Hand-over note, customer visit: conveyor and mixer builder

The customer builds short belt conveyors and small mixers for damp, dusty halls that are hosed down. He wants one foot-mounted drive for both: an inline helical gear motor, three-phase, delivered as one sealed unit. He will take 5,000 a year.

What it has to do:
- Turn the output at 120 to 150 rpm and give at least 22 N m there, running continuously in halls up to 40 °C.
- Carry 1,500 N of chain pull, in any direction, at the middle of the shaft end. The bearings must last 10,000 hours under that.
- Run on 400 V, 50 Hz. Some older sites have 230 V three-phase, and the electrician must be able to change over on site.
- Reach IP55 once the installer has fitted his cable gland.
- Keep fingers off every moving part except the output shaft, which the customer guards himself.

What it has to fit:
- His hubs are bored 20 mm, 40 mm long, with a 6 mm keyway.
- His base plates have four M8 bolts, 110 mm apart across the shaft and 60 mm along it. The shaft centre is 88 mm above the plate.
- His cable gland is M20 x 1.5.
- The space in the frame is 460 mm long, 160 mm wide and 225 mm high, with the cable connection on top.
- One fitter lifts it into place, so 20 kg at most.

The maker is a small motor and gear works. Patterns and dies can be made for this unit alone. Assembly is by hand at benches, with no automatic line, and bearings, seals and fasteners have to be catalogue items.

---

**Power and speed**

22 N m at 150 rpm is 346 W, so the next standard rating, 0.37 kW, covers the whole speed range. The rating below, 0.25 kW, gives only 20 N m even at 120 rpm.

A four-pole motor runs at about 1,380 rpm under load, which calls for a ratio between 9.2 and 11.5. A two-pole motor at about 2,800 rpm would be smaller, but it needs at least 18.7. The first pinion would then shrink to 13 teeth of module 1, with a root radius of 5.8 mm. An 11 mm bore with its keyway reaches 7.6 mm, so the keyway would break through. Four poles it is.

**Bringing the output back onto the motor's line**

Two gear pairs, out to a second shaft and back, need the same centre distance. With a 15 degree helix, 22 + 63 teeth of module 1 and 15 + 53 teeth of module 1.25 both give 44 mm. The ratio is 63/22 x 53/15 = 10.12, and the output turns at 136 rpm.

The second shaft could lie beside the first or below it. Beside it, the output wheel's lowest teeth would hang 53 mm above the base and the case would need some 44 mm of oil before a gear touched it. Below it, the first wheel and the second pinion dip in 0.24 litre and carry oil up to both meshes. I put it below.

A bought motor on a coupling would leave the gear case independent. But two 30 mm shaft ends in the coupling add 60 mm to a unit that is 413 mm long without them, and the limit is 460. So the first pinion is keyed straight onto the motor shaft, and one casting serves as both gear-case cover and front motor shield.

**Teeth**

The output torque is 370 W / 14.3 rad/s = 25.9 N m. On the output wheel's 34.3 mm pitch radius that is 755 N at the teeth, with 755 x tan 15° = 200 N of thrust. Contact pressure is roughly 190 x 2.4 x √(755 / (16 x 19.4) x 4.53/3.53) = 800 MPa. Tempered C45 stands about 600, so all four gears are case-hardened 16MnCr5. They are hobbed, shaved before hardening, and ground on bores and seats afterwards. Both gears on the lower shaft have the same hand, so their thrusts partly cancel. Each gear is thinned by 0.08 mm, for 0.16 mm of backlash per mesh.

**Chain pull on the output shaft**

The pull acts 41.5 mm ahead of the front bearing's centre, and the bearings are 83.5 mm apart. 1,500 N becomes 1,500 x 125 / 83.5 = 2,250 N at the front bearing. In the worst direction the gear adds about 400 N. A 6004 (about 9.4 kN) would last (9,400 / 2,650)³ = 45 million turns, or 5,500 hours, which is too short. A 6005 at 11.9 kN gives 11,100 hours. A 6004 is enough at the rear: at some 1,250 N it lasts 52,000 hours. The shaft is C45. It bends most in the relief groove at the output wheel: about 50 MPa, or 125 with the notch, against some 250 in fatigue.

The front bearing stands above the oil, and the output wheel turns at only 0.5 m/s at its rim, too slow to throw any that far. That bearing is therefore sealed and greased for life, and the output seal runs in packed grease. The other three gear-case bearings are open to oil or splash.

**A case that closes from behind**

Both shafts lie in one upright plane, so the case could be split there. The joint would then cut every bearing seat and run below the oil. I keep the housing in one piece instead, with both front seats bored in it. The gear set slides in from the rear through a 75 mm window that clears the 70.3 mm output wheel. A bearing plate on four M5 screws and two dowels carries the rear bearings.

The front chamber is wider than that window, so no solid die core could be withdrawn. Housing, plate and adapter are sand-cast grey iron, and the housing's side walls are 6 mm. It takes a riser and chills to cast it sound, and I accept that for the single piece. Pockets over the feet make room for the M8 bolt heads and a spanner.

Warm air has to get out while hose water stays out, so the top plug is a breather with a sprung ball opening at 0.2 bar. An 8 mm hole high in the bearing plate lets the rear chamber breathe too.

**The motor**

The stator is 102 mm across, 60 mm in the bore and 75 mm long, with 24 slots and a 0.3 mm air gap. At 1.2 A in 0.5 mm wire the current density is 6.1 A/mm². The rotor cage is 1350 aluminium; the frame's casting alloy conducts less than half as well and would more than double the slip.

The frame is die-cast A380, which 5,000 a year justifies. Its fins follow the pulls of the slides: level at the sides, upright above and below. The stator is shrunk in with 0.09 mm of interference. Aluminium grows faster than steel, so that grip is gone when both are about 80 K warmer (0.09 / (102 x 11e-6)). A spring pin then stops the core from turning.

A moulded fan blows air forward along the fins from inside a deep-drawn steel cowl. The grille has 6 mm squares, which need 5 mm to the blades; there are 8. Two extra low fins narrow the gaps at the cowl's mouth.

**Supply**

All six winding ends come to studs. Three brass links join them in star for 400 V or, laid across, in delta for 230 V. Box and lid are die-cast and left bare. Small metal pads around their screws pass through the gaskets, set the squeeze and carry the earth connection. The M20 entry opens into a free lane beside the terminal board. Left open, it would let a finger reach the studs, so the unit leaves the works with a polyamide M20 x 1.5 blanking plug screwed in there. The installer takes it out with a screwdriver when he fits his gland. The adapter flange has twelve holes for the motor's three screws, so the box can also face sideways, outside the stated width.

**Bench order**

1. Fit wheel, spacer and bearings onto the output shaft and bearings onto the pinion shaft. Mesh them, add the bearing plate, then key and clip the first wheel.
2. Slide the set along two dowels into the housing and screw it down. From the front, fit shims, circlips, grease, seal and cap.
3. Drop the hot rotor core onto its shaft. Build the rotor into the adapter and fit the pinion.
4. Shrink the frame over the wound stator, pin it, bring the leads out and screw it to the adapter. Add rear shield, fan, cowl and terminal box, and screw the blanking plug into the cable entry.
5. Slide the motor along two more dowels into mesh, screw it on, fit the two lower plugs, fill with oil and fit the breather.

**Check against the brief**

- Speed: met at 136 rpm, with the slip to be confirmed on test.
- Torque: met, about 25 N m after some 2 % loss in each mesh.
- Continuous running at 40 °C: to be tested.
- Chain pull: met, 11,100 hours against 10,000 at the front output bearing in the worst direction. The other bearings last longer.
- 400 V and 230 V: met by moving the links.
- IP55: to be tested with a gland fitted.
- Fingers: met at the grille. Missed at the cowl's mouth: its gaps of about 10 mm need 80 mm to the fan (ISO 13857, slots) and have 25. More guard fins must narrow them to 8 mm, to be tested with a probe.
- Hub, bolts, shaft height and gland: met, with 20 x 40 mm and a 6 mm key, M8 at 110 x 60 mm, 88 mm, and M20 x 1.5.
- Size: met, 413 x 145 x 204 mm over the screw heads, in 460 x 160 x 225.
- Mass: met, 17 kg of 20.
- Catalogue items: met for bearings and fasteners; a stocked 14 x 26 x 7 motor seal is to be confirmed.

Weak spots, all still open:
- The motor overhangs the feet, so the unit tips back onto its cowl until it is bolted down. A prop has to be added to the delivery.
- Nothing holds the load when power goes off; it can drive the unit backwards. The customer must say whether any belt slopes; if so, a brake is needed.
- The oil must be drained before the motor comes off. The service sheet must say so.
- The first wheel and the motor pinion have only 2.9 mm of steel over their keyways. The stress there, press fit included, must be worked out before release.

design.py (build123d, millimetres) builds the pieces and their assembly, and ends with product, the parts list, where each made piece names the folder of its shop programs. Its other words: bodies: what moves as one, the first standing still; joins: how the copies of a body hold; joints: a tree, each at 0 in the pose drawn; couples: gears, screws, belts and cables; order: each copy with the way it comes from, and how far; show: about six seconds of the product at work; stands: false if it is held, hung or bolted down; mounted: what a wall, door or bench holds; yearly: how many are made in a year; spec: the ratings, loads, sizes and flows of such a product; harnesses: wires and cables with their ends, holds and runs, cut to length; fills: oil, gas, sand, potting or vacuum in a vessel, not drawn. Part 1 of 2:

FILE: design.py
"""Foot-mounted inline helical gear motor: 0.37 kW, two stages, 10.1 : 1, 136 rpm."""
import math
from collections import namedtuple
from functools import cache

from build123d import *


# Stations (_X) run along the shafts from the front foot holes. Round pieces are built along z with x upward;
# their outlines and hole patterns are (up, across) from the main axis, and their angles start at the top.
AXIS = 88  # height of the output and motor shafts
CENTRES = 44  # the pinion shaft lies this far below them
LOW = AXIS - CENTRES
DRAFT, DIE_DRAFT, SAND_STOCK = 1.2, 2, 2
GRIP, ROTOR_GRIP, STATOR_GRIP = 0.02, 0.03, 0.09  # interference of the keyed hubs, and shrink fits of the two cores
K6 = 0.01  # bearing seats and the shaft end lie this much over their nominal size
EDGE, BREAK = 0.5, 0.4  # chamfers of turned corners, and of the milled edges that a hand meets
CLEAR = {4: 4.5, 5: 5.5, 6: 6.6, 8: 9}  # ISO 273 holes
PITCH = {4: 0.7, 5: 0.8, 6: 1, 12: 1.5, 20: 1.5}

IRON, ALLOY, SHAFT_STEEL, GEAR_STEEL, CORE_STEEL = "cast iron", "aluminium A380", "steel C45", "case-hardening steel 16MnCr5", "electrical steel M400-50A"
CAGE_METAL = "aluminium 1350"  # rotor grade, 61 % IACS

# Standard parts
BEARINGS = {6005: (25, 47, 12), 6004: (20, 42, 12), 6201: (12, 32, 10), 6202: (15, 35, 11)}  # ISO 15: bore, outside, width; open where the oil reaches them; the 6005 is 2RS, the motor's are 2Z, all three greased for life
BORE_CLIPS = {47: (49.5, 1.75, 4.4, 6.4, 7.3), 35: (37, 1.5, 3.4, 5.4, 6.8), 32: (33.7, 1.2, 3.2, 5.4, 6.6)}  # DIN 472: groove, thickness, back, lug, gap
SHAFT_CLIPS = {11: (10.5, 1, 1.8, 3.3, 3.3), 12: (11.5, 1, 1.8, 3.3, 3.3), 14: (13.4, 1, 2.1, 3.5, 3.3), 15: (14.3, 1, 2.2, 3.6, 3.3)}  # DIN 471, likewise
KEYS = {4: (2.5, 1.8), 5: (3, 2.3), 6: (3.5, 2.8)}  # DIN 6885: depth in shaft and in hub
KEY_PLAY = 0.06  # hub keyways D10
CLIP_PLAY, SHIM, SEAL_W = 0.1, 0.5, 7  # the shims are picked in steps of 0.1 to take up the end play
LIP_LEAD, BORE_LEAD, BORE_ANGLE = (1, 3), 1, 30  # lead-ins: for seals on a shaft, and for all that is pushed into a bore
WAVE_H, WAVE_FREE, WAVE_BITE = 1.7, 3, 0.1  # the wave washer, fitted and free
OUTPUT_TRACK, MOTOR_TRACK, MOTOR_SEAL_D = 24, 14, 26  # DIN 3760; the tracks are a size under the bearings that pass over them
DOWEL_D, DOWEL_L, DOWEL_IN, DOWEL_HOLE, SLIP = 5, 22, 8, 9, 0.04  # the dowels take hold before bearings or teeth meet
PLUG_D, PLUG_L, PLUG_HEAD, PLUG_HEAD_H, PLUG_RING = 12, 12, 17, 3, 1.5  # DIN 908 M12 x 1.5 on a DIN 7603 ring
VALVE_PORT, VALVE_BALL, VALVE_Z = 1.2, 3, -9  # the breather's sprung ball lets air out and no water in
HEX_HEADS = {4: (7, 2.8), 5: (8, 3.5), 6: (10, 4)}
NUT_H, WASHER_H, SPRING_WASHER_H = 3.2, 0.8, 0.9

# Housing
NOSE_X, FRONT_X, KNEE_X, RIM_X, REAR_X = -8, -4, 57, 114, 127
FRONT_HALF, HALF, SIDE_LEAN = 39.5, 65, 2.5  # half widths at the floor
FRONT_TOP, TOP, ROOF_R, CORNER_R = 126, 146, 8, 3
ROOF_KNEE_R, SIDE_KNEE_R = 30, 40
NOSE_D, NOSE_R, TOE_R = 64, 7, 4
TOE_X, FOOT_H, FOOT_IN, SOLE = -11, 15, 38, 2.5
FOOT_HOLES = [(x, y) for x in (0, 60) for y in (-55, 55)]  # for M8
WAIST, POCKET_TOP, POCKET_SLOPE = 37, 60, 16
POCKETS = [((-20, 25.5), (-20, 28)), ((34.5, 80), (32, 80))]  # at the foot and at the top; a rib stands between them
COVER = [(63, 0), (61.7, 64, 18), (-46, 64, 6), (SOLE + 0.8 - AXIS, 38, 6), (SOLE - AXIS, 0)]
PAD_W, PAD_TOP = 12, 152  # what is left of the gate, on the rim
VENT_X, VENT_Z = 50, 144
LEVEL_X, LEVEL_Y, LEVEL_Z = 69, -WAIST - 0.5, 46
DRAIN_X, DRAIN_Y, DRAIN_Z = 106, -60, 15
PORTS = [Pos(VENT_X, 0, VENT_Z), Pos(LEVEL_X, LEVEL_Y, LEVEL_Z) * Rot(X=90), Pos(DRAIN_X, DRAIN_Y, DRAIN_Z) * Rot(X=90)]
PORT_BOSS, PORT_FACE, PORT_STOCK, PORT_DRILL = 23, 18, 1.5, 18
CAP_RELIEF = 34.5  # clears the nose in front of the bore cap
VENT_RIM, DRAIN_RIM = PORTS[0] * Pos(Z=PORT_STOCK), PORTS[2] * Pos(Z=4.1)  # the mouths of the two sunk plug seats
HOUSING_RIVETS, RIVET_D, RIVET_DEPTH = [Pos(x, -62, 114) * Rot(X=90) for x in (64, 108)], 2, 5  # holes for a rating plate
WALL, ROOM_X, WEB_X, LEDGE_X = 6, 17, 78, 94
WINDOW_R, SLOT_HALF = 37.5, 26  # the output wheel and the pinion shaft pass the inner wall here
OPENING = [(51, 51, 20), (-40, 51, 20), (-80, 24, 20)]
SUMP = [(86, 10, 4), (111, 10, 4), (111, 22, 3), (119, 28, 4), (119, 48, 4), (86, 48, 4)]  # (x, z): cores out both rear corners
COVER_SCREWS = [(up, side * across) for up, across in ((50, 51), (-24, 57.5), (-78, 33)) for side in (-1, 1)]
COVER_DOWELS = [(22, -57.5), (22, 57.5)]
TAP_DEPTH = {4: 10.5, 5: 12, 6: 10}  # blind threads; the drill goes three pitches further

# Bearing plate
PLATE = [(48, 48.5, 20), (-30, 48.5, 10), (-70, 17, 18)]
PLATE_BOSS = [(27, 27, 25), (-66.5, 22.5, 22)]
PLATE_T, PLATE_BOSS_H, PLATE_LIP, PLATE_TAP = 8, 7, 3, 10
PLATE_SCREWS = [(up, side * across) for up, across in ((30, 38), (-20, 40)) for side in (-1, 1)]
PLATE_DOWELS = [(39, 24), (-31, -37)]
AIR_HOLE, AIR_HOLE_UP = 8, 32.5  # the rear chamber breathes through it
PLATE_SEATS = [(6004, 0), (6202, -CENTRES)]

# Gear train
HELIX, PRESSURE, BACKLASH = 15, 20, 0.08  # each gear's teeth are thinned by the backlash
Gear = namedtuple("Gear", "module teeth shift hand x width")
MOTOR_PINION = Gear(1, 22, 0.3, -1, 107, 14)
FIRST_WHEEL = Gear(1, 63, -0.3, 1, 108, 12)
SECOND_PINION = Gear(1.25, 15, 0.3, 1, 47, 18)
OUTPUT_WHEEL = Gear(1.25, 53, -0.3, -1, 48, 16)
SEAL_X, FRONT_BEARING_X, CAP_X, LOW_BEARING_X = -7, 3.5, -3, 6.5
FRONT_BORES = [(6005, FRONT_BEARING_X, AXIS, NOSE_X), (6201, LOW_BEARING_X, LOW, FRONT_X)]  # bearing, its place, height, mouth
SEAT_X = LEDGE_X + PLATE_T - PLATE_LIP  # the rear bearings end here
SPACER_X, SPACER_D, SPACER_BORE = 76, 27, 20.1
SPACER_L = SEAT_X - BEARINGS[6004][2] - SPACER_X
Hub = namedtuple("Hub", "bore key d start end")
OUTPUT_HUB = Hub(22, 6, 38, OUTPUT_WHEEL.x, SPACER_X)
FIRST_HUB = Hub(14, 5, 25, SEAT_X, FIRST_WHEEL.x + FIRST_WHEEL.width)
PINION_HUB = Hub(11, 4, 0, MOTOR_PINION.x, MOTOR_PINION.x + MOTOR_PINION.width)
HUB_FILLET = 1

# Adapter, which is also the motor's drive-end shield
GASKET_T = 0.5
ADAPTER_X, NECK_X, FLANGE_X, FRAME_X = REAR_X + GASKET_T, 135, 186, 192
NECK_D, FLANGE_D, NECK_FILLET = 100, 139, 3
LUG_R, LUG_ANGLES, FLANGE_HOLES = 61, (0, 120, 240), 12  # the spare holes let the terminal box face four ways
NECK_WALL, HUB_D, HUB_END_X, SPIGOT_H, SPIGOT_BORE = 5.5, 48, 154, 4, 95
DRIVE_BEARING_X = 138

# Motor frame, size 71
FRAME_L, FRAME_D, STATOR_D = 110, 110, 102
COLLAR_D, COLLAR_W = 100, 2.5  # a collar in the bore stops the stator
FIN_R, FIN_PITCH, FIN_TIP, FIN_BEVEL = 66, 8.5, 1.6, 18
SIDE_FINS, LOW_FINS = 6, 2  # each way from the middle one
GUARD_FIN = (LOW_FINS + 1) * FIN_PITCH  # hangs from the lowest side fin and keeps a finger out of the cowl
TOP_FINS, TOP_FIN_END, TOP_FIN_R = (12, 20), 34, 4
LUG_W, LUG_TOP, LUG_SIDE, LUG_SPANS = 10, 67, 58.5, [(-2, 17), (FRAME_L - 17, FRAME_L + 2)]
PAD_UP, PAD_ROOT, PAD_RIVET_D = 4.5 * FIN_PITCH, 34, 2.5  # pads stand between two fins, above and below the axis
LABEL_Y, LABEL_FROM, LABEL_TO, LABEL_PADS = 53, 36, 100, (53, 89)  # seat of the motor's rating plate
EARTH_PAD_Z, EARTH_PAD_Y = 88, 57
PAD_L = 8  # the pads are short, so that the die casting has no lump there
BOX_X, PLINTH_TOP, PLINTH = 265, 71, (69, 59)
PLINTH_ROOT, PLINTH_R, PLINTH_DRAFT, PLINTH_SIDE, PLINTH_RIVETS = 40, 4, 2, 32.5, [(-30, 57.5), (30, 57.5)]
PLINTH_WALL, PLINTH_BOSS, PLINTH_FILL = 3, 4.7, 1.5
LEAD_Z, LEAD_Y, LEAD_WINDOW = 98, 10.5, (11, 9)  # cored over the winding head; the leads pass with their terminals on
PLINTH_FACE = Plane((PLINTH_TOP, 0, BOX_X - FRAME_X), x_dir=(0, 0, 1), z_dir=(1, 0, 0)).location
EARTH_PAD = Pos(-PAD_UP, EARTH_PAD_Y, EARTH_PAD_Z) * Rot(X=-90)
FRAME_RIVETS = [Pos(*p) * Rot(X=-90) for p in [(PAD_UP, LABEL_Y, z) for z in LABEL_PADS] + [(up, PLINTH_SIDE, BOX_X - FRAME_X + u) for u, up in PLINTH_RIVETS]]
SHIELD_X = FRAME_X + FRAME_L

# Stator and rotor
STACK_X, STACK_L, STATOR_BORE, AIR_GAP = 209, 75, 60, 0.3
SLOTS, TOOTH_W, SLOT_FROM, SLOT_TO, SLOT_MOUTH = 24, 3.8, 31.2, 43, 2.2
SLOT_ANGLE = 180 / SLOTS  # the flanks of a slot lean by this, so that the teeth are parallel
SLOT_CENTRE = (SLOT_TO + TOOTH_W / 2) / (1 + math.sin(math.radians(SLOT_ANGLE)))
PIN_X, PIN_D, PIN_L, PIN_DEPTH = 255, 3, 10, 4  # a spring pin over a tooth holds the core when the frame is hot
LINER_T, CUFF = 0.25, 2.5
WEDGE_T, WEDGE_LAP, WEDGE_R = 0.25, 3, 0.5  # a U of film whose legs lie inside the liner
AMPS = 1.2  # in each phase, at 400 V in star and full load
HEAD_L, HEAD_ID, HEAD_OD = 20, 64, 88
BARS, SKEW, BAR = 18, 15, [(19, 0.9, 0.7), (28.8, 2.6, 1.8)]
ROTOR_BORE, RING_ID, RING_OD, RING_T = 20, 36, 58.5, 6

# Rear shield and fan
SHIELD_H, SHIELD_WALL, SHIELD_HUB_D, SHIELD_HUB_H = 12, 3, 43, 22
SHIELD_STEP = 17.5  # the hub keeps its diameter to here, behind the floor of the bearing seat
EAR_W, EAR_T, POST_W, POST_T = 12, 6, 10, 9.5
REAR_BEARING_X = SHIELD_X + 1
FAN_X, FAN_D, FAN_H, FAN_HUB_D, FAN_HUB_L, FAN_WALL, BLADES = 326, 116, 26, 18, 18, 2, 9
FAN_BORE, FAN_GRIP, FAN_FLAT, FLAT_FROM = 12, 0.09, 5, 3
FAN_TAPER = 0.18  # the seat is turned to the draft of the moulded bore
FAN_CLIP_X = FAN_X + FAN_HUB_L + CLIP_PLAY

# Cowl
COWL_X, COWL_L, COWL_D, COWL_T, COWL_R = 301, 60, 142, 1, 18
COWL_SCREW_X, COWL_ANGLES = 307, (90, 210, 330)
GRILLE_R, GRILLE_PITCH, GRILLE_HOLE = 45, 8.5, 6  # ISO 13857: squares of 6 need 5 to the blades
GRILLE = [(i * GRILLE_PITCH, j * GRILLE_PITCH) for i in range(-5, 6) for j in range(-5, 6) if math.hypot(i, j) * GRILLE_PITCH < GRILLE_R]

# Terminal box
BOX, BOX_H, BOX_WALL, BOX_DRAFT, BOX_R = (78, 67), 37, 3, 3, 5
RUBBER_T, RUBBER_GAP = 1.5, 1.2
BOX_Z = AXIS + PLINTH_TOP + RUBBER_GAP
FOAM_T, FOAM_GAP = 2, 1.3
STOP_D, STOP_HOLE = 7, 7.6  # pads round the screws pass through both gaskets: they set the squeeze and carry the earth
LID_Z, LID_RIM, LID_H = BOX_Z + BOX_H + FOAM_GAP, 2, 4.5
LID_SCREWS = [(u, v) for u in (-32, 32) for v in (-26.5, 26.5)]
ENTRY_U, ENTRY_H, ENTRY_D, ENTRY_PAD, ENTRY_WALL = 14, 18, 20, 26, 7  # M20 x 1.5 for the installer's gland
ENTRY = Pos(ENTRY_U, (BOX_H - ENTRY_H) * math.tan(math.radians(BOX_DRAFT)) - BOX[1] / 2, ENTRY_H) * Rot(X=90 + BOX_DRAFT)  # square to the wall, so that the gland seals
ENTRY_PLUG_L, ENTRY_PLUG_BORE, ENTRY_PLUG_HEAD, ENTRY_PLUG_HEAD_H = 6.5, 14, 24, 3  # keeps fingers off the studs until the gland goes in
BOX_SCREWS = [(u, v) for u in (-23.5, 23.5) for v in (-20.5, 20.5)]
BOX_WINDOW, BOSS_D, BOSS_H = (-30, 15, -13, 13, 3), 9, 9
CORNER_BOSS, CORNER_CORE_D, CORNER_CORE_H, LID_HOLLOW = 5.5, 3, 20, 3.5
CORNER_CORES = [(u, v) for u in (-33, 33) for v in (-27.5, 27.5)]
BOARD_U, BOARD_V = -9, 24.5  # the board lies across the front end and leaves the entry a free lane
BOARD_SCREWS, EARTH_SCREW = [(BOARD_U, -BOARD_V), (BOARD_U, BOARD_V)], (27, 0)
BOARD, BOARD_H, BOARD_EAR, STUD_SEAT = (28, 43), 9, (11, 57, 4), 5
STUD_PITCH, STUD_L, LINK_W, RING_TERMINAL, LUG_TURN = 15, 16, 9, 0.8, 35
STUDS = [(BOARD_U + side * STUD_PITCH / 2, i * STUD_PITCH) for side in (1, -1) for i in (-1, 0, 1)]  # U1 V1 W1, W2 U2 V2

# Shafts: steps are (diameter, end, ground), grooves (circlip, start), keyways (width, length, middle, diameter); cones are (depth, length) at a step
Shaft = namedtuple("Shaft", "start steps grooves keyways cones")
OUTPUT_SHAFT = Shaft(-52, [
    (20 + K6, -12, True),  # shaft end 20 x 40 with a DIN 6885 key and a DIN 332 M6 centre
    (OUTPUT_TRACK, FRONT_BEARING_X - 1.5, True),
    (25 + K6, FRONT_BEARING_X + BEARINGS[6005][2], True),
    (30, OUTPUT_HUB.start, False),
    (OUTPUT_HUB.bore + GRIP, SPACER_X - EDGE, True),
    (20 + K6, SEAT_X, True),
], [], [(6, 32, -32, 20), (6, 25, 62, 22)], {-12: LIP_LEAD})
PINION_SHAFT = Shaft(LOW_BEARING_X, [
    (12 + K6, LOW_BEARING_X + BEARINGS[6201][2], True),
    (16.5, 82, False),
    (20, SEAT_X - BEARINGS[6202][2], False),
    (15 + K6, SEAT_X - EDGE, True),
    (FIRST_HUB.bore + GRIP, FIRST_HUB.end + 3, True),
], [(14, FIRST_HUB.end)], [(5, 16, 110, 14)], {})
MOTOR_SHAFT = Shaft(PINION_HUB.start - 3, [
    (PINION_HUB.bore + GRIP, PINION_HUB.end, True),
    (MOTOR_TRACK, DRIVE_BEARING_X - 3, True),
    (15 + K6, DRIVE_BEARING_X + BEARINGS[6202][2], True),
    (19, HUB_END_X + 2, False),
    (23, STACK_X, False),  # the hot rotor core drops against this shoulder
    (ROTOR_BORE + ROTOR_GRIP, STACK_X + STACK_L + 2, True),
    (19, REAR_BEARING_X, False),
    (15 + K6, REAR_BEARING_X + BEARINGS[6202][2] + 1, True),
    (MOTOR_TRACK, FAN_X, True),
    (FAN_BORE + 2 * FAN_TAPER, FAN_X + FAN_HUB_L, False),
    (FAN_BORE, FAN_X + FAN_HUB_L + 3, False),
], [(11, PINION_HUB.start - 1 - CLIP_PLAY), (15, DRIVE_BEARING_X - 1 - CLIP_PLAY), (12, FAN_CLIP_X)], [(4, 10, 114, 11)],
    {PINION_HUB.end: (0.8, 3), FAN_X: (1.5, 4), FAN_X + FAN_HUB_L: (FAN_TAPER, FAN_HUB_L)})
RELIEF_W, RELIEF_DEPTH, CENTRE_D, END_CENTRE_D, END_TAP = 1.1, 0.2, 4, 9, 16


def tan(degrees):
    return math.tan(math.radians(degrees))


def polar(radius, degrees):
    return radius * math.cos(math.radians(degrees)), radius * math.sin(math.radians(degrees))


def station(x, z=AXIS, turn=0):
    """The place of a round piece whose front is at x."""
    return Plane((x, 0, z), x_dir=(0, 0, 1), z_dir=(1, 0, 0)).location * Rot(Z=turn)


def both_sides(half):
    return [*half, *[(u, -v, *r) for u, v, *r in reversed(half) if v]]


def outline(corners):
    """A face through (u, v) or (u, v, radius)."""
    points = [corner[:2] for corner in corners]
    clockwise = sum(a[0] * b[1] - a[1] * b[0] for a, b in zip(points, points[1:] + points[:1])) < 0
    with BuildSketch() as face:
        Polygon(*points[::-1 if clockwise else 1], align=None)
        for u, v, *radius in corners:
            if radius:
                fillet(face.vertices().sort_by_distance((u, v, 0))[0], *radius)
    return face.sketch


def prism(corners, start, end, taper=0):
    """An outline extruded along z, narrowing by the taper."""
    with BuildPart() as solid:
        with BuildSketch(Plane.XY.offset(start)):
            add(outline(corners))
        extrude(amount=end - start)
        if taper:
            draft(solid.faces().filter_by(Plane.XY, reverse=True), Plane.XY.offset(start), taper)
    return solid.part


def oblong(u0, u1, v0, v1, *radius):
    return [(u0, v0, *radius), (u1, v0, *radius), (u1, v1, *radius), (u0, v1, *radius)]


def centred(size, *radius):
    return oblong(-size[0] / 2, size[0] / 2, -size[1] / 2, size[1] / 2, *radius)


def to_wall(place, radius):
    """The span of a screw boss that runs out into the wall of a box."""
    return sorted((place - math.copysign(1, place) * radius, 2 * place))


def turned(profile):
    """A solid of revolution about z through (r, z) or (r, z, radius)."""
    with BuildPart() as solid:
        with BuildSketch(Plane.XZ):
            add(outline(profile))
        revolve(axis=Axis.Z)
    return solid.part


def tube(bore, outside, start, end):
    return turned(oblong(bore / 2, outside / 2, start, end))


def drilled(d, depth):
    """A blind hole down from z = 0, with the drill's point."""
    return turned([(0, 0), (d / 2, 0), (d / 2, -depth), (0, -depth - d / 2 / tan(70))])


def tapped(d, depth=None):
    """A blind thread down from z = 0; its core hole goes three pitches further."""
    depth = depth or TAP_DEPTH[d]
    return tube(0, d, -depth, 0) + drilled(d - PITCH[d], depth + 3 * PITCH[d])


def mouth(d):
    """The lead-in of a bore, down from z = 0."""
    return turned([(0, 0), (d / 2 + BORE_LEAD * tan(BORE_ANGLE), 0), (d / 2, -BORE_LEAD), (0, -BORE_LEAD)])


def broken(d):
    """The chamfer of a recess's rim at z = 0; it runs on upward, for a face that leans."""
    return turned([(0, -BREAK), (d / 2, -BREAK), (d / 2 + BREAK + 1, 1), (0, 1)])


def boss(d, height, taper=DIE_DRAFT):
    """A drafted boss on z = 0, d across at its top."""
    return turned([(0, 0), (d / 2 + abs(height) * tan(taper), 0), (d / 2, height), (0, height)])


# ---------------------------------------------------------------- gear case
def side_view(corners, half=HALF + 5):
    """The near half of an outline (x, z), with draft from the parting at y = 0."""
    return Plane.XZ * prism(corners, 0, half, DRAFT)


def leaning(half_plan):
    """A plan (x, half width at the floor) whose sides lean in."""
    return prism(both_sides([(x, y + 20 * tan(SIDE_LEAN), *r) for x, y, *r in half_plan]), -20, TOP + 10, SIDE_LEAN)


def case(inset, floor, rear):
    """The near half of the body: its side closes in toward the nose, under a sloping roof."""
    spread = (HALF - FRONT_HALF) / (KNEE_X - FRONT_X)
    with BuildPart() as body:
        add(side_view([(FRONT_X + inset, floor), (rear, floor), (rear, TOP - inset), (KNEE_X, TOP - inset, ROOF_KNEE_R), (FRONT_X + inset, FRONT_TOP - inset * 2 / 3)]))
        add(leaning([(FRONT_X - 20, FRONT_HALF - inset - 20 * spread), (KNEE_X, HALF - inset, SIDE_KNEE_R), (REAR_X + 30, HALF - inset)]), mode=Mode.INTERSECT)
        fillet([e for e in body.edges() if all(v.Z > AXIS and v.Y < -10 for v in e.vertices())], ROOF_R - inset / 2)
        fillet([e for e in body.faces().sort_by(Axis.X)[0].edges() if e.center().Y < -1 and e.center().Z > FOOT_H], CORNER_R)
    return body.part


def pocket(low, high):
    """A pocket over the near foot, for the bolt's head and the spanner."""
    out, top = HALF + 5 - WAIST, POCKET_TOP + 12
    with BuildPart() as room:
        add(Plane.XZ * prism([(low[0], FOOT_H), (low[1], FOOT_H), (high[1], top), (high[0], top)], WAIST, WAIST + out, -DRAFT))
        split(bisect_by=Plane((0, -WAIST, POCKET_TOP), z_dir=(0, tan(POCKET_SLOPE), 1)), keep=Keep.BOTTOM)
        fillet([e for e in room.edges() if e.center().Y > 1 - WAIST - out], CORNER_R)
    return room.part


def housing_outside():
    """The housing's outside as cast, with stock on sole, nose, plug seats and rear face."""
    floor, rear, instep = -SAND_STOCK - 1.5, REAR_X + SAND_STOCK + 1.5, FOOT_H + WAIST * tan(DRAFT)
    with BuildPart() as body:
        add(side_view(oblong(TOE_X, KNEE_X + 15, floor, instep)))
        add(leaning([(TOE_X - 20, HALF), (REAR_X + 30, HALF)]), mode=Mode.INTERSECT)
        add(prism(oblong(TOE_X - 1, FRONT_X + 2, -FOOT_IN, 0), floor - 1, TOP), mode=Mode.SUBTRACT)
        fillet([e for e in body.edges() if e.center().X < TOE_X + 2 and 0 < e.center().Z < FOOT_H - 2], TOE_R)
        add(case(0, floor, rear))
        add([pocket(*span) for span in POCKETS], mode=Mode.SUBTRACT)
        add(side_view(oblong(RIM_X + 1, REAR_X, TOP, PAD_TOP + 1), PAD_W / 2))
        mirror(about=Plane.XZ)
        with BuildPart() as rim:
            add(station(RIM_X) * prism(both_sides(COVER), 0, REAR_X + SAND_STOCK - RIM_X))
            fillet(rim.edges().group_by(Axis.X)[0], CORNER_R)
        add(station(NOSE_X - SAND_STOCK) * turned([(0, 0), (NOSE_D / 2, 0, NOSE_R), (NOSE_D / 2, ROOM_X), (0, ROOM_X)]))
        add(Pos(VENT_X, 0, VENT_Z - 10) * boss(PORT_BOSS - 1, 10 + PORT_STOCK, 25))
        add(Pos(LEVEL_X, -WAIST, LEVEL_Z) * Rot(X=90) * boss(PORT_FACE - 1, -WAIST - LEVEL_Y + PORT_STOCK, 10))
        add(Plane.YZ * prism(oblong(-FOOT_IN, FOOT_IN, -20, SOLE, 2), TOE_X - 1, rear + 1), mode=Mode.SUBTRACT)  # relief between the feet
    return body.part


def sump():
    """The foot of the rear chamber, out to both side walls, with a boss for the drain plug."""
    with BuildPart() as room:
        add(side_view(SUMP))
        add(leaning([(WEB_X, HALF - WALL), (REAR_X, HALF - WALL)]), mode=Mode.INTERSECT)
        fillet(room.faces().sort_by(Axis.Y)[0].edges(), 2)
        mirror(about=Plane.XZ)
        add(PORTS[2] * boss(PORT_BOSS - 3, -PLUG_L, 10), mode=Mode.SUBTRACT)
    return room.part


def housing_room(stock=0):
    """The oil room: front chamber, window in the inner wall, and rear chamber."""
    waist, shelf = WAIST - WALL, POCKET_TOP + WALL - WALL * tan(POCKET_SLOPE)
    with BuildPart() as room:
        add(case(WALL, 0, REAR_X))
        mirror(about=Plane.XZ)
        section = [(SOLE + WALL, waist, 6), (shelf, waist, 6), (shelf + 40 * tan(POCKET_SLOPE), waist + 40), (TOP, waist + 40)]
        add(station(ROOM_X, 0) * prism(both_sides(section), 0, WEB_X - ROOM_X), mode=Mode.INTERSECT)
        fillet(room.faces().sort_by(Axis.X)[0].edges(), CORNER_R)
        add(Pos(VENT_X, 0, VENT_Z) * boss(PORT_BOSS, -PLUG_L, 10), mode=Mode.SUBTRACT)
        add(Pos(LEVEL_X, LEVEL_Y, LEVEL_Z) * Rot(X=90) * boss(PORT_BOSS, 1 - PLUG_L, 10), mode=Mode.SUBTRACT)
        with BuildSketch(Plane(station(WEB_X))) as window:
            Circle(WINDOW_R)
            add(outline(oblong(SOLE + WALL - AXIS, 0, -SLOT_HALF, SLOT_HALF, 12)))
            fillet([v for v in window.vertices() if -CENTRES < v.X < -1], 6)
        extrude(amount=LEDGE_X + stock - WEB_X)
        with BuildSketch(Plane(station(LEDGE_X + stock))):
            add(outline(both_sides(OPENING)))
            if stock:
                offset(amount=-stock)
        extrude(amount=REAR_X - LEDGE_X + 25)
        add(sump())
    return room.part


def clip_groove(bore):
    """A DIN 472 groove whose flank on the bearing's side is at z = 0."""
    groove, thickness = BORE_CLIPS[bore][:2]
    return tube(0, groove, 0, thickness + CLIP_PLAY)


DOWELS = [station(x) * Pos(*p) for x, places in ((LEDGE_X, PLATE_DOWELS), (REAR_X, COVER_DOWELS)) for p in places]


def make_housing():
    with BuildPart() as housing:
        add(housing_outside())
        add(prism(oblong(TOE_X - 1, REAR_X, -HALF - 1, HALF + 1), 0, PAD_TOP), mode=Mode.INTERSECT)
        bare_corners = [e for e in housing.faces().sort_by(Axis.X)[-1].edges() if FOOT_H < e.center().Z < 2 * FOOT_H]  # below the cover
        sole, *_, pad = housing.edges().group_by(Axis.Z)
        chamfer([*sole, *pad, *bare_corners], BREAK)
        add([housing_room(), station(NOSE_X) * tube(0, NOSE_D + 2, -SAND_STOCK, 0)], mode=Mode.SUBTRACT)
        for bearing, x, z, face in FRONT_BORES:
            bore = BEARINGS[bearing][1]
            add([station(0, z) * tube(0, bore, NOSE_X, ROOM_X), station(x - SHIM, z) * Rot(X=180) * clip_groove(bore)], mode=Mode.SUBTRACT)
            add([station(ROOM_X, z) * mouth(bore), station(face, z) * Rot(X=180) * mouth(bore)], mode=Mode.SUBTRACT)
        add(station(0, LOW) * tube(0, CAP_RELIEF, NOSE_X, FRONT_X), mode=Mode.SUBTRACT)
        with Locations(*FOOT_HOLES):
            Cylinder(CLEAR[8] / 2, 2 * FOOT_H + 2, mode=Mode.SUBTRACT)
        for x, places, hole in ((REAR_X, COVER_SCREWS, tapped(6)), (LEDGE_X, PLATE_SCREWS, tapped(5, PLATE_TAP))):
            add([station(x) * Pos(*p) * hole for p in places], mode=Mode.SUBTRACT)
        add([place * drilled(DOWEL_D, DOWEL_HOLE) for place in DOWELS], mode=Mode.SUBTRACT)
        add([port * tube(0, PLUG_D, -PLUG_L - 3, 0) for port in PORTS], mode=Mode.SUBTRACT)
        add([PORTS[2] * drilled(PLUG_D - PITCH[12], PORT_DRILL), *[port * tube(0, PORT_FACE, 0, 10) for port in PORTS]], mode=Mode.SUBTRACT)
        add([VENT_RIM * broken(PORT_FACE), DRAIN_RIM * broken(PORT_FACE), station(NOSE_X, LOW) * Rot(X=180) * broken(CAP_RELIEF)], mode=Mode.SUBTRACT)
        add([place * drilled(RIVET_D, RIVET_DEPTH) for place in HOUSING_RIVETS], mode=Mode.SUBTRACT)
    return housing.part


def make_bearing_plate():
    """z = 0 bears on the ledge; the boss points forward."""
    with BuildPart() as plate:
        add(Pos(Z=PLATE_T) * Rot(X=180) * prism(both_sides(PLATE), 0, PLATE_T, DRAFT))
        add(prism(both_sides(PLATE_BOSS), -PLATE_BOSS_H, 0))
        for bearing, up in PLATE_SEATS:
            bore = BEARINGS[bearing][1]
            add([Pos(up, 0) * tube(0, bore, -PLATE_BOSS_H, PLATE_T - PLATE_LIP), Pos(up, 0) * tube(0, bore - 2 * PLATE_LIP, 0, PLATE_T)], mode=Mode.SUBTRACT)
            add(Pos(up, 0, -PLATE_BOSS_H) * Rot(X=180) * mouth(bore), mode=Mode.SUBTRACT)
        for places, d in ((PLATE_SCREWS, CLEAR[5]), (PLATE_DOWELS, DOWEL_D + SLIP), ([(AIR_HOLE_UP, 0)], AIR_HOLE)):
            with Locations(*places):
                Hole(d / 2)
    return plate.part


def make_cover_gasket():
    with BuildPart() as gasket:
        with BuildSketch():
            add(outline(both_sides(COVER)))
            add(outline(both_sides(OPENING)), mode=Mode.SUBTRACT)
            with Locations(*COVER_SCREWS, *COVER_DOWELS):
                Circle(CLEAR[6] / 2, mode=Mode.SUBTRACT)
        extrude(amount=GASKET_T)
    return gasket.part


# ---------------------------------------------------------------- shafts and gears
def pitch_radius(gear):
    return gear.module * gear.teeth / 2 / math.cos(math.radians(HELIX))


def tip_radius(gear):
    return pitch_radius(gear) + gear.module * (1 + gear.shift)


def twist(gear, length):
    return math.degrees(gear.hand * length * tan(HELIX) / pitch_radius(gear))


def toothed(gear):
    """Helical involute teeth from z = 0, where one of them points along x."""
    pitch, tip, step = pitch_radius(gear), tip_radius(gear), 360 / gear.teeth
    root, transverse = tip - 2.25 * gear.module, math.atan(tan(PRESSURE) / math.cos(math.radians(HELIX)))
    base = pitch * math.cos(transverse)
    at_base = (math.pi / 2 + 2 * gear.shift * tan(PRESSURE)) / gear.teeth - BACKLASH / 2 / pitch + math.tan(transverse) - transverse

    def half_tooth(radius):
        roll = math.acos(min(base / radius, 1))
        return math.degrees(at_base - math.tan(roll) + roll + (0.2 * gear.module / root if radius == root else 0))

    radii = [root, *[root + share * (tip - root) for share in (0.12, 0.3, 0.5, 0.75)], tip]
    with BuildSketch() as section:
        with BuildLine():
            for middle in (i * step for i in range(gear.teeth)):
                rising, falling = ([polar(r, middle + side * half_tooth(r)) for r in radii] for side in (-1, 1))
                Spline(*rising)
                RadiusArc(rising[-1], falling[-1], -tip)
                Spline(*falling)
                RadiusArc(falling[0], polar(root, middle + step - half_tooth(root)), -root)
        make_face()
    return Solid.extrude_linear_with_rotation(section.face(), (0, 0, 0), (0, 0, gear.width), twist(gear, gear.width))


def meshed(gear, turn, mate, toward):
    """How far the mate is turned so that its teeth lie in the gear's gaps; it stands in the direction toward."""
    phase = (toward - turn - twist(gear, mate.x - gear.x)) * gear.teeth + (toward + 180) * mate.teeth - 180
    return ((phase + 180) % 360 - 180) / mate.teeth


def keyed_wheel(gear, hub):
    with BuildPart() as wheel:
        add(toothed(gear))
        if hub.d:
            add(tube(0, hub.d, hub.start - gear.x, hub.end - gear.x))
            fillet([e for e in wheel.edges().filter_by(GeomType.CIRCLE) if e.is_closed and -1 < e.center().Z < gear.width + 1], HUB_FILLET)
        Hole(hub.bore / 2, 2 * (hub.end - hub.start))
        Box(hub.bore / 2 + KEYS[hub.key][1], hub.key + KEY_PLAY, 4 * (hub.end - hub.start), align=(Align.MIN, Align.CENTER, Align.CENTER), mode=Mode.SUBTRACT)
    return wheel.part


def make_motor_pinion():
    return keyed_wheel(MOTOR_PINION, PINION_HUB)


def make_first_wheel():
    return keyed_wheel(FIRST_WHEEL, FIRST_HUB)


def make_output_wheel():
    return keyed_wheel(OUTPUT_WHEEL, OUTPUT_HUB)


def corner(step, at_end, stock, cone):
    """(depth, length) of what is taken off an outer corner; a low step is all lead-in."""
    if cone and step > 0:
        return min(cone[0] + stock, step), cone[1]
    return (max(step, 0) if step < 1.2 else stock + EDGE * (1 + at_end),) * 2


def shaft_profile(shaft, stock=0):
    """(r, z) from end to end, with stock on the ground seats."""
    radii = [d / 2 + stock * ground for d, _, ground in shaft.steps]
    ends = [0, *[end - shaft.start for _, end, _ in shaft.steps]]
    points = []
    for before, r, after, start, end, (*_, ground) in zip([0, *radii], radii, [*radii[1:], 0], ends, ends[1:], shaft.steps):
        (rise, up), (fall, down) = (corner(r - other, not other, stock * ground, shaft.cones.get(z + shaft.start)) for other, z in ((before, start), (after, end)))
        points += [(r - rise, start), (r, start + up), (r, end - down), (r - fall, end)]
    return list(dict.fromkeys((round(r, 3), round(z, 3)) for r, z in points))


def shaft_grooves(shaft):
    """(floor diameter, z) of the circlip grooves, and of the reliefs where a ground seat meets its shoulder."""
    grooves = [(SHAFT_CLIPS[size][0], x) for size, x in shaft.grooves]
    for (d1, x, ground1), (d2, _, ground2) in zip(shaft.steps, shaft.steps[1:]):
        if d1 < d2 and ground1 or d2 < d1 and ground2:
            grooves.append((round(min(d1, d2)) - 2 * RELIEF_DEPTH, x - RELIEF_W * (d1 < d2)))
    return [(d, x - shaft.start) for d, x in grooves]


def stepped(shaft):
    profile = shaft_profile(shaft)
    length = profile[-1][1]
    with BuildPart() as body:
        add(turned([(0, CENTRE_D / 2 / tan(30)), (CENTRE_D / 2, 0), *profile, (CENTRE_D / 2, length), (0, length - CENTRE_D / 2 / tan(30))]))
        add([tube(d, 40, z, z + RELIEF_W) for d, z in shaft_grooves(shaft)], mode=Mode.SUBTRACT)
        for width, span, middle, d in shaft.keyways:
            with BuildSketch(Plane.YZ.offset(d / 2 - KEYS[width][0])):
                with Locations((0, middle - shaft.start)):
                    SlotOverall(span, width, rotation=90)
            extrude(amount=d / 2, mode=Mode.SUBTRACT)
    return body.part


def make_output_shaft():
    with BuildPart() as shaft:
        add(stepped(OUTPUT_SHAFT))
        add([Rot(X=180) * tapped(6, END_TAP), turned([(0, 0), (END_CENTRE_D / 2, 0), (0, END_CENTRE_D / 2 / tan(30))])], mode=Mode.SUBTRACT)
    return shaft.part


def make_pinion_shaft():
    with BuildPart() as shaft:
        add(stepped(PINION_SHAFT))
        add(Pos(Z=SECOND_PINION.x - PINION_SHAFT.start) * toothed(SECOND_PINION))
    return shaft.part


def make_motor_shaft():
    with BuildPart() as shaft:
        add(stepped(MOTOR_SHAFT))
        fan = FAN_X - MOTOR_SHAFT.start
        add(prism(oblong(FAN_FLAT, FAN_BORE, -FAN_BORE, FAN_BORE), fan + FLAT_FROM, fan + 2 * FAN_HUB_L), mode=Mode.SUBTRACT)
    return shaft.part


def make_spacer():
    return tube(SPACER_BORE, SPACER_D, 0, SPACER_L)


# ---------------------------------------------------------------- motor
ADAPTER_NECK = [(r, x - ADAPTER_X, *radius) for r, x, *radius in (
    (NECK_D / 2 + 6, NECK_X), (NECK_D / 2, NECK_X, NECK_FILLET), (NECK_D / 2, FLANGE_X, NECK_FILLET))]
ADAPTER_FLANGE = [(d / 2, x - ADAPTER_X) for d, x in (
    (FLANGE_D - 2 * EDGE, FLANGE_X), (FLANGE_D, FLANGE_X + EDGE), (FLANGE_D, FRAME_X - EDGE), (FLANGE_D - 2 * EDGE, FRAME_X),
    (STATOR_D - SLIP, FRAME_X), (STATOR_D - SLIP, FRAME_X + SPIGOT_H - EDGE), (STATOR_D - SLIP - 2 * EDGE, FRAME_X + SPIGOT_H))]


def adapter_room(stock=0, out=10):
    neck, hub, flange = NECK_X - ADAPTER_X, HUB_END_X - ADAPTER_X, FLANGE_X - ADAPTER_X
    r, bell = NECK_D / 2 - NECK_WALL, SPIGOT_BORE / 2
    return turned([(0, hub + stock), (HUB_D / 2, hub + stock), (HUB_D / 2 + 1, neck, 4), (r, neck, 4), (r, flange - 6), (bell, flange + 2),
                   (bell, FRAME_X - ADAPTER_X + SPIGOT_H + out), (0, FRAME_X - ADAPTER_X + SPIGOT_H + out)])


def make_adapter():
    _, seat_d, width = BEARINGS[6202]
    seat = DRIVE_BEARING_X - ADAPTER_X
    with BuildPart() as adapter:
        add(prism(both_sides(COVER), 0, NECK_X - ADAPTER_X))
        chamfer(adapter.edges().group_by(Axis.Z)[-1], BREAK)
        add(turned([(0, 0), (NECK_D / 2 + 6, 0), *ADAPTER_NECK, *ADAPTER_FLANGE, (0, ADAPTER_FLANGE[-1][1])]))
        add([adapter_room(), tube(0, MOTOR_SEAL_D, 0, seat), Rot(X=180) * mouth(MOTOR_SEAL_D), tube(0, seat_d - 2 * PLATE_LIP, seat - 1, seat)], mode=Mode.SUBTRACT)
        add([tube(0, seat_d, seat, HUB_END_X - ADAPTER_X), Pos(Z=seat + width) * clip_groove(seat_d)], mode=Mode.SUBTRACT)
        for places, d in ((COVER_SCREWS, CLEAR[6]), (COVER_DOWELS, DOWEL_D + SLIP)):
            add([Pos(*p) * tube(0, d, 0, NECK_X - ADAPTER_X) for p in places], mode=Mode.SUBTRACT)
        with Locations((0, 0, FRAME_X - ADAPTER_X)):
            with PolarLocations(LUG_R, FLANGE_HOLES):
                CounterSinkHole(CLEAR[5] / 2, CLEAR[5] / 2 + BREAK, FRAME_X - FLANGE_X, 90)
    return adapter.part


def rib(middle, thickness, root, tip, start, end, bevel=0, *radius):
    """A drafted rib that stands out along x from root to tip at y = middle; its front runs back by the bevel."""
    slack = (tip - root) * tan(DIE_DRAFT)
    with BuildPart() as solid:
        add(prism([(root, middle - thickness / 2 - slack), (tip, middle - thickness / 2), (tip, middle + thickness / 2), (root, middle + thickness / 2 + slack)], start, end))
        add(Plane.XZ * prism([(root, start), (tip, start + slack + bevel, *[3 * r for r in radius]), (tip, end - slack, *radius), (root, end)], -FIN_R, FIN_R), mode=Mode.INTERSECT)
    return solid.part


def fin(offset, start=0, end=FRAME_L + 2, *radius):
    root, tip = (math.sqrt(r**2 - offset**2) for r in (FRAME_D / 2 - 2, FIN_R))
    return rib(offset, FIN_TIP, root, tip, start, end, FIN_BEVEL * (start == 0), *radius)


def plinth_room():
    """The hollow under the terminal box, with four screw bosses and two windows for the leads; the corners are filled, to carry the gasket."""
    inner = [size - 2 * PLINTH_WALL for size in PLINTH]
    with BuildPart() as room:
        add(PLINTH_FACE * Rot(X=180) * prism(centred(inner, 3), 0, 30, DIE_DRAFT))
        for u, v in BOX_SCREWS:
            for plan in (oblong(u - PLINTH_BOSS, u + PLINTH_BOSS, *to_wall(v, PLINTH_BOSS), 4.5), oblong(*to_wall(u, 0), *to_wall(v, -PLINTH_FILL))):
                add(PLINTH_FACE * Pos(Z=-30) * prism(plan, 0, 30, 1.3), mode=Mode.SUBTRACT)
        add([tube(0, FRAME_D, 0, FRAME_L), rib(0, LUG_W, STATOR_D / 2, LUG_TOP, *LUG_SPANS[1])], mode=Mode.SUBTRACT)
        for side in (-1, 1):
            add(Pos(FRAME_D / 2, side * LEAD_Y, LEAD_Z) * Rot(Y=-90) * prism(centred(LEAD_WINDOW, 2.5), 0, 10, DIE_DRAFT))
    return room.part


def frame_outside(stock=0):
    """Level fins on both sides, upright ones above and below, three lugs at each end, and the plinth."""
    front, rise = BOX_X - FRAME_X - PLINTH[0] / 2, PLINTH_TOP - PLINTH_ROOT
    with BuildPart() as side:  # drawn along x, then turned to each side
        add([fin(i * FIN_PITCH) for i in range(-SIDE_FINS, SIDE_FINS)])
        add([fin(SIDE_FINS * FIN_PITCH, 0, front - 3), fin(SIDE_FINS * FIN_PITCH, FRAME_L - 4)])  # broken by the plinth
        add([rib(polar(LUG_R, LUG_ANGLES[1])[0], LUG_W, 38, LUG_SIDE, *span) for span in LUG_SPANS])
    with BuildPart() as frame:
        add(tube(0, FRAME_D, -stock, FRAME_L + stock))
        add(side.part.mirror(Plane((0, 0, 0), z_dir=(1, -1, 0))))
        mirror(about=Plane.XZ)
        add([Rot(Z=180) * fin(i * FIN_PITCH) for i in range(-LOW_FINS, LOW_FINS + 1)])
        guard = FIN_TIP, SIDE_FINS * FIN_PITCH, math.sqrt(FIN_R**2 - GUARD_FIN**2), FIN_BEVEL / 2, FRAME_L + 2, FIN_BEVEL / 2
        add([Rot(Z=180) * rib(side * GUARD_FIN, *guard) for side in (-1, 1)])
        add([fin(side * offset, 0, TOP_FIN_END, TOP_FIN_R) for side in (-1, 1) for offset in TOP_FINS])
        add([rib(0, LUG_W, STATOR_D / 2, LUG_TOP, *span) for span in LUG_SPANS])
        add(PLINTH_FACE * prism(centred([size + 2 * rise * tan(PLINTH_DRAFT) for size in PLINTH], PLINTH_R), -rise, 0, PLINTH_DRAFT))
        add(prism(oblong(PAD_UP - FIN_PITCH, PAD_UP, LABEL_Y, FIN_R), LABEL_FROM, LABEL_TO), mode=Mode.SUBTRACT)
        add([Rot(Z=90) * rib(-PAD_UP, FIN_PITCH, PAD_ROOT, LABEL_Y, z - PAD_L / 2, z + PAD_L / 2) for z in LABEL_PADS])
        add(Rot(Z=90) * rib(PAD_UP, FIN_PITCH + 1, PAD_ROOT, EARTH_PAD_Y, EARTH_PAD_Z - PAD_L / 2, EARTH_PAD_Z + PAD_L / 2))
        add(tube(0, 2 * COWL_D, -stock, FRAME_L + stock), mode=Mode.INTERSECT)
        add(plinth_room(), mode=Mode.SUBTRACT)
    return frame.part


COLLAR_Z = STACK_X - FRAME_X
FRAME_BORE = [(d / 2, z) for d, z in (  # from the rear: lead-in, stator seat, collar, and the seat of the adapter's spigot
    (STATOR_D + 2 * BORE_LEAD * tan(BORE_ANGLE), FRAME_L), (STATOR_D, FRAME_L - BORE_LEAD), (STATOR_D, COLLAR_Z),
    (COLLAR_D, COLLAR_Z), (COLLAR_D, COLLAR_Z - COLLAR_W), (STATOR_D, COLLAR_Z - COLLAR_W), (STATOR_D, 0))]


def make_frame():
    with BuildPart() as frame:
        add(frame_outside())
        add(turned([(0, FRAME_L), *FRAME_BORE, (0, 0)]), mode=Mode.SUBTRACT)
        for end in (Rot(X=180), Pos(Z=FRAME_L)):
            add([end * Pos(polar(LUG_R, angle)) * tapped(5) for angle in LUG_ANGLES], mode=Mode.SUBTRACT)
        add([PLINTH_FACE * Pos(*p) * tapped(4) for p in BOX_SCREWS], mode=Mode.SUBTRACT)
        add([EARTH_PAD * tapped(4), *[place * drilled(PAD_RIVET_D, RIVET_DEPTH) for place in FRAME_RIVETS]], mode=Mode.SUBTRACT)
        add(pin_place(FRAME_X) * tube(0, PIN_D, -1, PIN_L), mode=Mode.SUBTRACT)
    return frame.part


def pin_place(x):
    """The stator's pin, on the core's outside, in a piece whose front is at x."""
    return radial(SLOT_ANGLE, STATOR_D / 2, PIN_X - x)


def flank(inset, x):
    """Half the width of a stator slot at x."""
    return x * tan(SLOT_ANGLE) - (TOOTH_W / 2 + inset) / math.cos(math.radians(SLOT_ANGLE))


def slot(inset, start):
    """A stator slot along x, from the radius start outward."""
    r = SLOT_TO - SLOT_CENTRE - inset
    x, y = polar(r, 90 + SLOT_ANGLE)
    narrow = flank(inset, start)
    with BuildSketch() as face:
        with BuildLine():
            Polyline((SLOT_CENTRE + x, y), (start, narrow), (start, -narrow), (SLOT_CENTRE + x, -y))
            ThreePointArc((SLOT_CENTRE + x, -y), (SLOT_CENTRE + r, 0), (SLOT_CENTRE + x, y))
        make_face()
    return face.sketch


def stator_stack():
    with BuildPart() as core:
        with BuildSketch():
            Circle((STATOR_D + STATOR_GRIP) / 2)
            Circle(STATOR_BORE / 2, mode=Mode.SUBTRACT)
            with PolarLocations(0, SLOTS):
                add(slot(0, SLOT_FROM), mode=Mode.SUBTRACT)
                Rectangle(SLOT_FROM, SLOT_MOUTH, align=(Align.MIN, Align.CENTER), mode=Mode.SUBTRACT)
        extrude(amount=STACK_L)
    return core.part


def make_stator_core():
    with BuildPart() as core:
        add(stator_stack())
        add(pin_place(STACK_X) * tube(0, PIN_D, -PIN_DEPTH, 1), mode=Mode.SUBTRACT)
    return core.part


def make_slot_liner():
    with BuildPart() as liner:
        with BuildSketch(Plane.XY.offset(-CUFF)):
            add(slot(0, SLOT_FROM))
            add(slot(LINER_T, SLOT_FROM), mode=Mode.SUBTRACT)
        extrude(amount=STACK_L + 2 * CUFF)
    return liner.part


def slot_nose(inset):
    """The narrow end of a lined slot, as far as the wedge's legs reach."""
    start, end = SLOT_FROM + inset, SLOT_FROM + WEDGE_LAP
    return both_sides([(start, flank(LINER_T + inset, start), WEDGE_R - inset), (end, flank(LINER_T + inset, end))])


def make_slot_wedge():
    with BuildPart() as wedge:
        with BuildSketch(Plane.XY.offset(-CUFF)):
            add(outline(slot_nose(0)))
            add(outline(slot_nose(WEDGE_T)), mode=Mode.SUBTRACT)
        extrude(amount=STACK_L + 2 * CUFF)
    return wedge.part


def make_winding():
    """The room that the three phases fill: 24 coil sides and two laced heads."""
    with BuildPart() as winding:
        with BuildSketch(Plane.XY.offset(-CUFF - 4)):
            with PolarLocations(0, SLOTS):
                add(slot(LINER_T, SLOT_FROM + WEDGE_LAP) + outline(slot_nose(WEDGE_T)))
        extrude(amount=STACK_L + 2 * CUFF + 8)
        for start in (-HEAD_L, STACK_L + CUFF + 0.5):
            add(turned(oblong(HEAD_ID / 2, HEAD_OD / 2, start, start + HEAD_L - CUFF - 0.5, 3)))
    return winding.part


@cache
def rotor_bars():
    bar = Solid.extrude_linear_with_rotation(outline(both_sides(BAR)).face(), (0, 0, 0), (0, 0, STACK_L), SKEW)
    return [Rot(Z=i * 360 / BARS) * bar for i in range(BARS)]


def make_rotor_core(stock=0):
    with BuildPart() as core:
        add(tube(ROTOR_BORE - 2 * stock, STATOR_BORE - 2 * (AIR_GAP - stock), 0, STACK_L))
        add(rotor_bars(), mode=Mode.SUBTRACT)
    return core.part


def make_cage():
    with BuildPart() as cage:
        add(rotor_bars())
        for z, out in ((0, -RING_T), (STACK_L, RING_T)):
            add(turned([(RING_ID / 2, z), (RING_OD / 2, z), (RING_OD / 2 - 0.5, z + out, 1), (RING_ID / 2 + 0.5, z + out, 1)]))
    return cage.part


def shield_casting(stock=0):
    """z = 0 bears on the frame; three ears take its screws and three posts the cowl's."""
    r, hub, spigot, floor = FRAME_D / 2, SHIELD_HUB_D / 2, STATOR_D / 2 - SLIP / 2 + stock, SHIELD_H - SHIELD_WALL
    seal = MOTOR_SEAL_D / 2 + 4
    with BuildPart() as shield:
        add(turned([(0, 1), (hub - 0.5, 1), (hub, floor, 2), (SPIGOT_BORE / 2, floor, 2), (SPIGOT_BORE / 2 + 0.7, -SPIGOT_H), (spigot - EDGE, -SPIGOT_H), (spigot - stock / 5, EDGE - SPIGOT_H), (spigot, -stock),
                    (r, -stock), (r - 0.1, 3), (r - 3.5, SHIELD_H, 3), (hub, SHIELD_H, 2), (hub - 0.3, SHIELD_STEP, 2), (seal + 0.3, SHIELD_STEP, 1), (seal, SHIELD_HUB_H), (0, SHIELD_HUB_H)]))
        for angles, end, width, height, radius in ((LUG_ANGLES, LUG_TOP, EAR_W, EAR_T, 5.5), (COWL_ANGLES, COWL_D / 2 - COWL_T - 0.1, POST_W, POST_T, 1.5)):
            add([Rot(Z=a) * prism(oblong(SPIGOT_BORE / 2 + 2, end, -width / 2, width / 2, radius), -stock, height, DRAFT) for a in angles])
    return shield.part


def make_rear_shield():
    _, seat_d, width = BEARINGS[6202]
    with BuildPart() as shield:
        add(shield_casting())
        add([tube(0, seat_d, 0, REAR_BEARING_X - SHIELD_X + width + WAVE_H), tube(0, MOTOR_SEAL_D, 0, SHIELD_HUB_H), Pos(Z=SHIELD_HUB_H) * mouth(MOTOR_SEAL_D)], mode=Mode.SUBTRACT)
        with PolarLocations(LUG_R, len(LUG_ANGLES)):
            Hole(CLEAR[5] / 2)
        add([radial(a, COWL_D / 2 - COWL_T, COWL_SCREW_X - SHIELD_X) * tapped(4) for a in COWL_ANGLES], mode=Mode.SUBTRACT)
    return shield.part


def radial(angle, radius, z):
    """A place whose z points away from the axis."""
    return Rot(Z=angle) * Pos(radius, 0, z) * Rot(Y=90)


def fan_bore():
    with BuildPart() as bore:
        taper = math.degrees(FAN_TAPER / FAN_HUB_L)
        add(boss(FAN_BORE - FAN_GRIP, FAN_HUB_L, taper))
        add(Pos(Z=FAN_HUB_L) * Rot(X=180) * prism(oblong(FAN_FLAT, FAN_BORE, -FAN_BORE, FAN_BORE), 0, FAN_HUB_L - FLAT_FROM - 0.5, taper), mode=Mode.SUBTRACT)
    return bore.part


def make_fan():
    r, hub = FAN_D / 2, FAN_HUB_D / 2
    with BuildPart() as fan:
        with PolarLocations(0, BLADES):
            add(prism(oblong(hub - 1, r - 1, -FAN_WALL / 2, FAN_WALL / 2), 0, FAN_H, 0.8))
        add(turned([(0, 0), (r, 0), (r, FAN_H), (r / 2, FAN_H), (hub, FAN_HUB_L / 2), (0, FAN_HUB_L / 2)]), mode=Mode.INTERSECT)
        add([boss(FAN_D, FAN_WALL), boss(FAN_HUB_D - 0.5, FAN_HUB_L, 1)])
        fillet([e for e in fan.edges().filter_by_position(Axis.Z, FAN_WALL - 0.01, FAN_WALL + 0.01) if e.length < r and e.center().length < r - 10], 0.6)
        add(fan_bore(), mode=Mode.SUBTRACT)
    return fan.part

def cup(inset, start=0):
    r, end = COWL_D / 2 - inset, COWL_L - inset
    return turned([(0, start), (r, start), (r, end, COWL_R - inset), (0, end)])


def make_cowl():
    with BuildPart() as cowl:
        add(cup(0))
        add(cup(COWL_T), mode=Mode.SUBTRACT)
        with BuildSketch(Plane.XY.offset(COWL_L)):
            with Locations(*GRILLE):
                RectangleRounded(GRILLE_HOLE, GRILLE_HOLE, 1)
        extrude(amount=-COWL_T, mode=Mode.SUBTRACT)
        add([radial(a, COWL_D / 2, COWL_SCREW_X - COWL_X) * tube(0, CLEAR[4], -3, 1) for a in COWL_ANGLES], mode=Mode.SUBTRACT)
    return cowl.part


# ---------------------------------------------------------------- terminal box
def box_room():
    inner = [size - 2 * BOX_WALL for size in BOX]
    with BuildPart() as room:
        add(Pos(Z=BOX_H) * Rot(X=180) * prism(centred(inner, 4), 0, BOX_H - BOX_WALL, BOX_DRAFT))
        fillet(room.edges().group_by(Axis.Z)[0], 1)
        add([prism(oblong(*to_wall(u, CORNER_BOSS), *to_wall(v, CORNER_BOSS), CORNER_BOSS), 0, BOX_H, DIE_DRAFT) for u, v in LID_SCREWS], mode=Mode.SUBTRACT)
        add(prism(oblong(ENTRY_U - ENTRY_PAD / 2, BOX[0], -BOX[1], ENTRY_WALL - BOX[1] / 2, 2), 0, BOX_H, DIE_DRAFT), mode=Mode.SUBTRACT)
        add([prism(oblong(u - 5, u + 5, *to_wall(v, 5), 4.5), 0, BOSS_H, 3) for u, v in BOARD_SCREWS], mode=Mode.SUBTRACT)
        add(Pos(*EARTH_SCREW) * boss(BOSS_D, BOSS_H, 3), mode=Mode.SUBTRACT)
        add(Pos(Z=BOX_WALL) * Rot(X=180) * prism(oblong(*BOX_WINDOW), 0, BOX_WALL, 3))
        add([Pos(*p) * tube(0, CLEAR[4], -RUBBER_GAP, BOX_WALL) for p in BOX_SCREWS])
    return room.part


def box_casting():
    with BuildPart() as box:
        add(Pos(Z=BOX_H) * Rot(X=180) * prism(centred(BOX, BOX_R), 0, BOX_H, BOX_DRAFT))
        add([Pos(*p) * boss(STOP_D, -RUBBER_GAP, 5) for p in BOX_SCREWS])
        add([box_room(), *[Pos(*p) * boss(CORNER_CORE_D, CORNER_CORE_H) for p in CORNER_CORES]], mode=Mode.SUBTRACT)  # corners cored from below
    return box.part


def make_terminal_box():
    with BuildPart() as box:
        add(box_casting())
        add([Pos(*p, BOX_H) * tapped(4) for p in LID_SCREWS], mode=Mode.SUBTRACT)
        add([Pos(*p) * tube(0, 4, 0, BOSS_H) for p in (*BOARD_SCREWS, EARTH_SCREW)], mode=Mode.SUBTRACT)
        add(ENTRY * tube(0, ENTRY_D, -8, 1), mode=Mode.SUBTRACT)
    return box.part


def lid_crown(inset):
    """The plan of the lid's raised middle, which leaves the corners to the screws."""
    u, v = BOX[0] / 2 - inset, BOX[1] / 2 - inset
    du, dv = LID_SCREWS[-1][0] - 3.5 - inset, LID_SCREWS[-1][1] - 3.5 - inset
    quarter = [(u, dv, 2), (du, dv, 3.5 + inset), (du, v, 2)]
    return both_sides(quarter + [(-a, b, r) for a, b, r in reversed(quarter)])
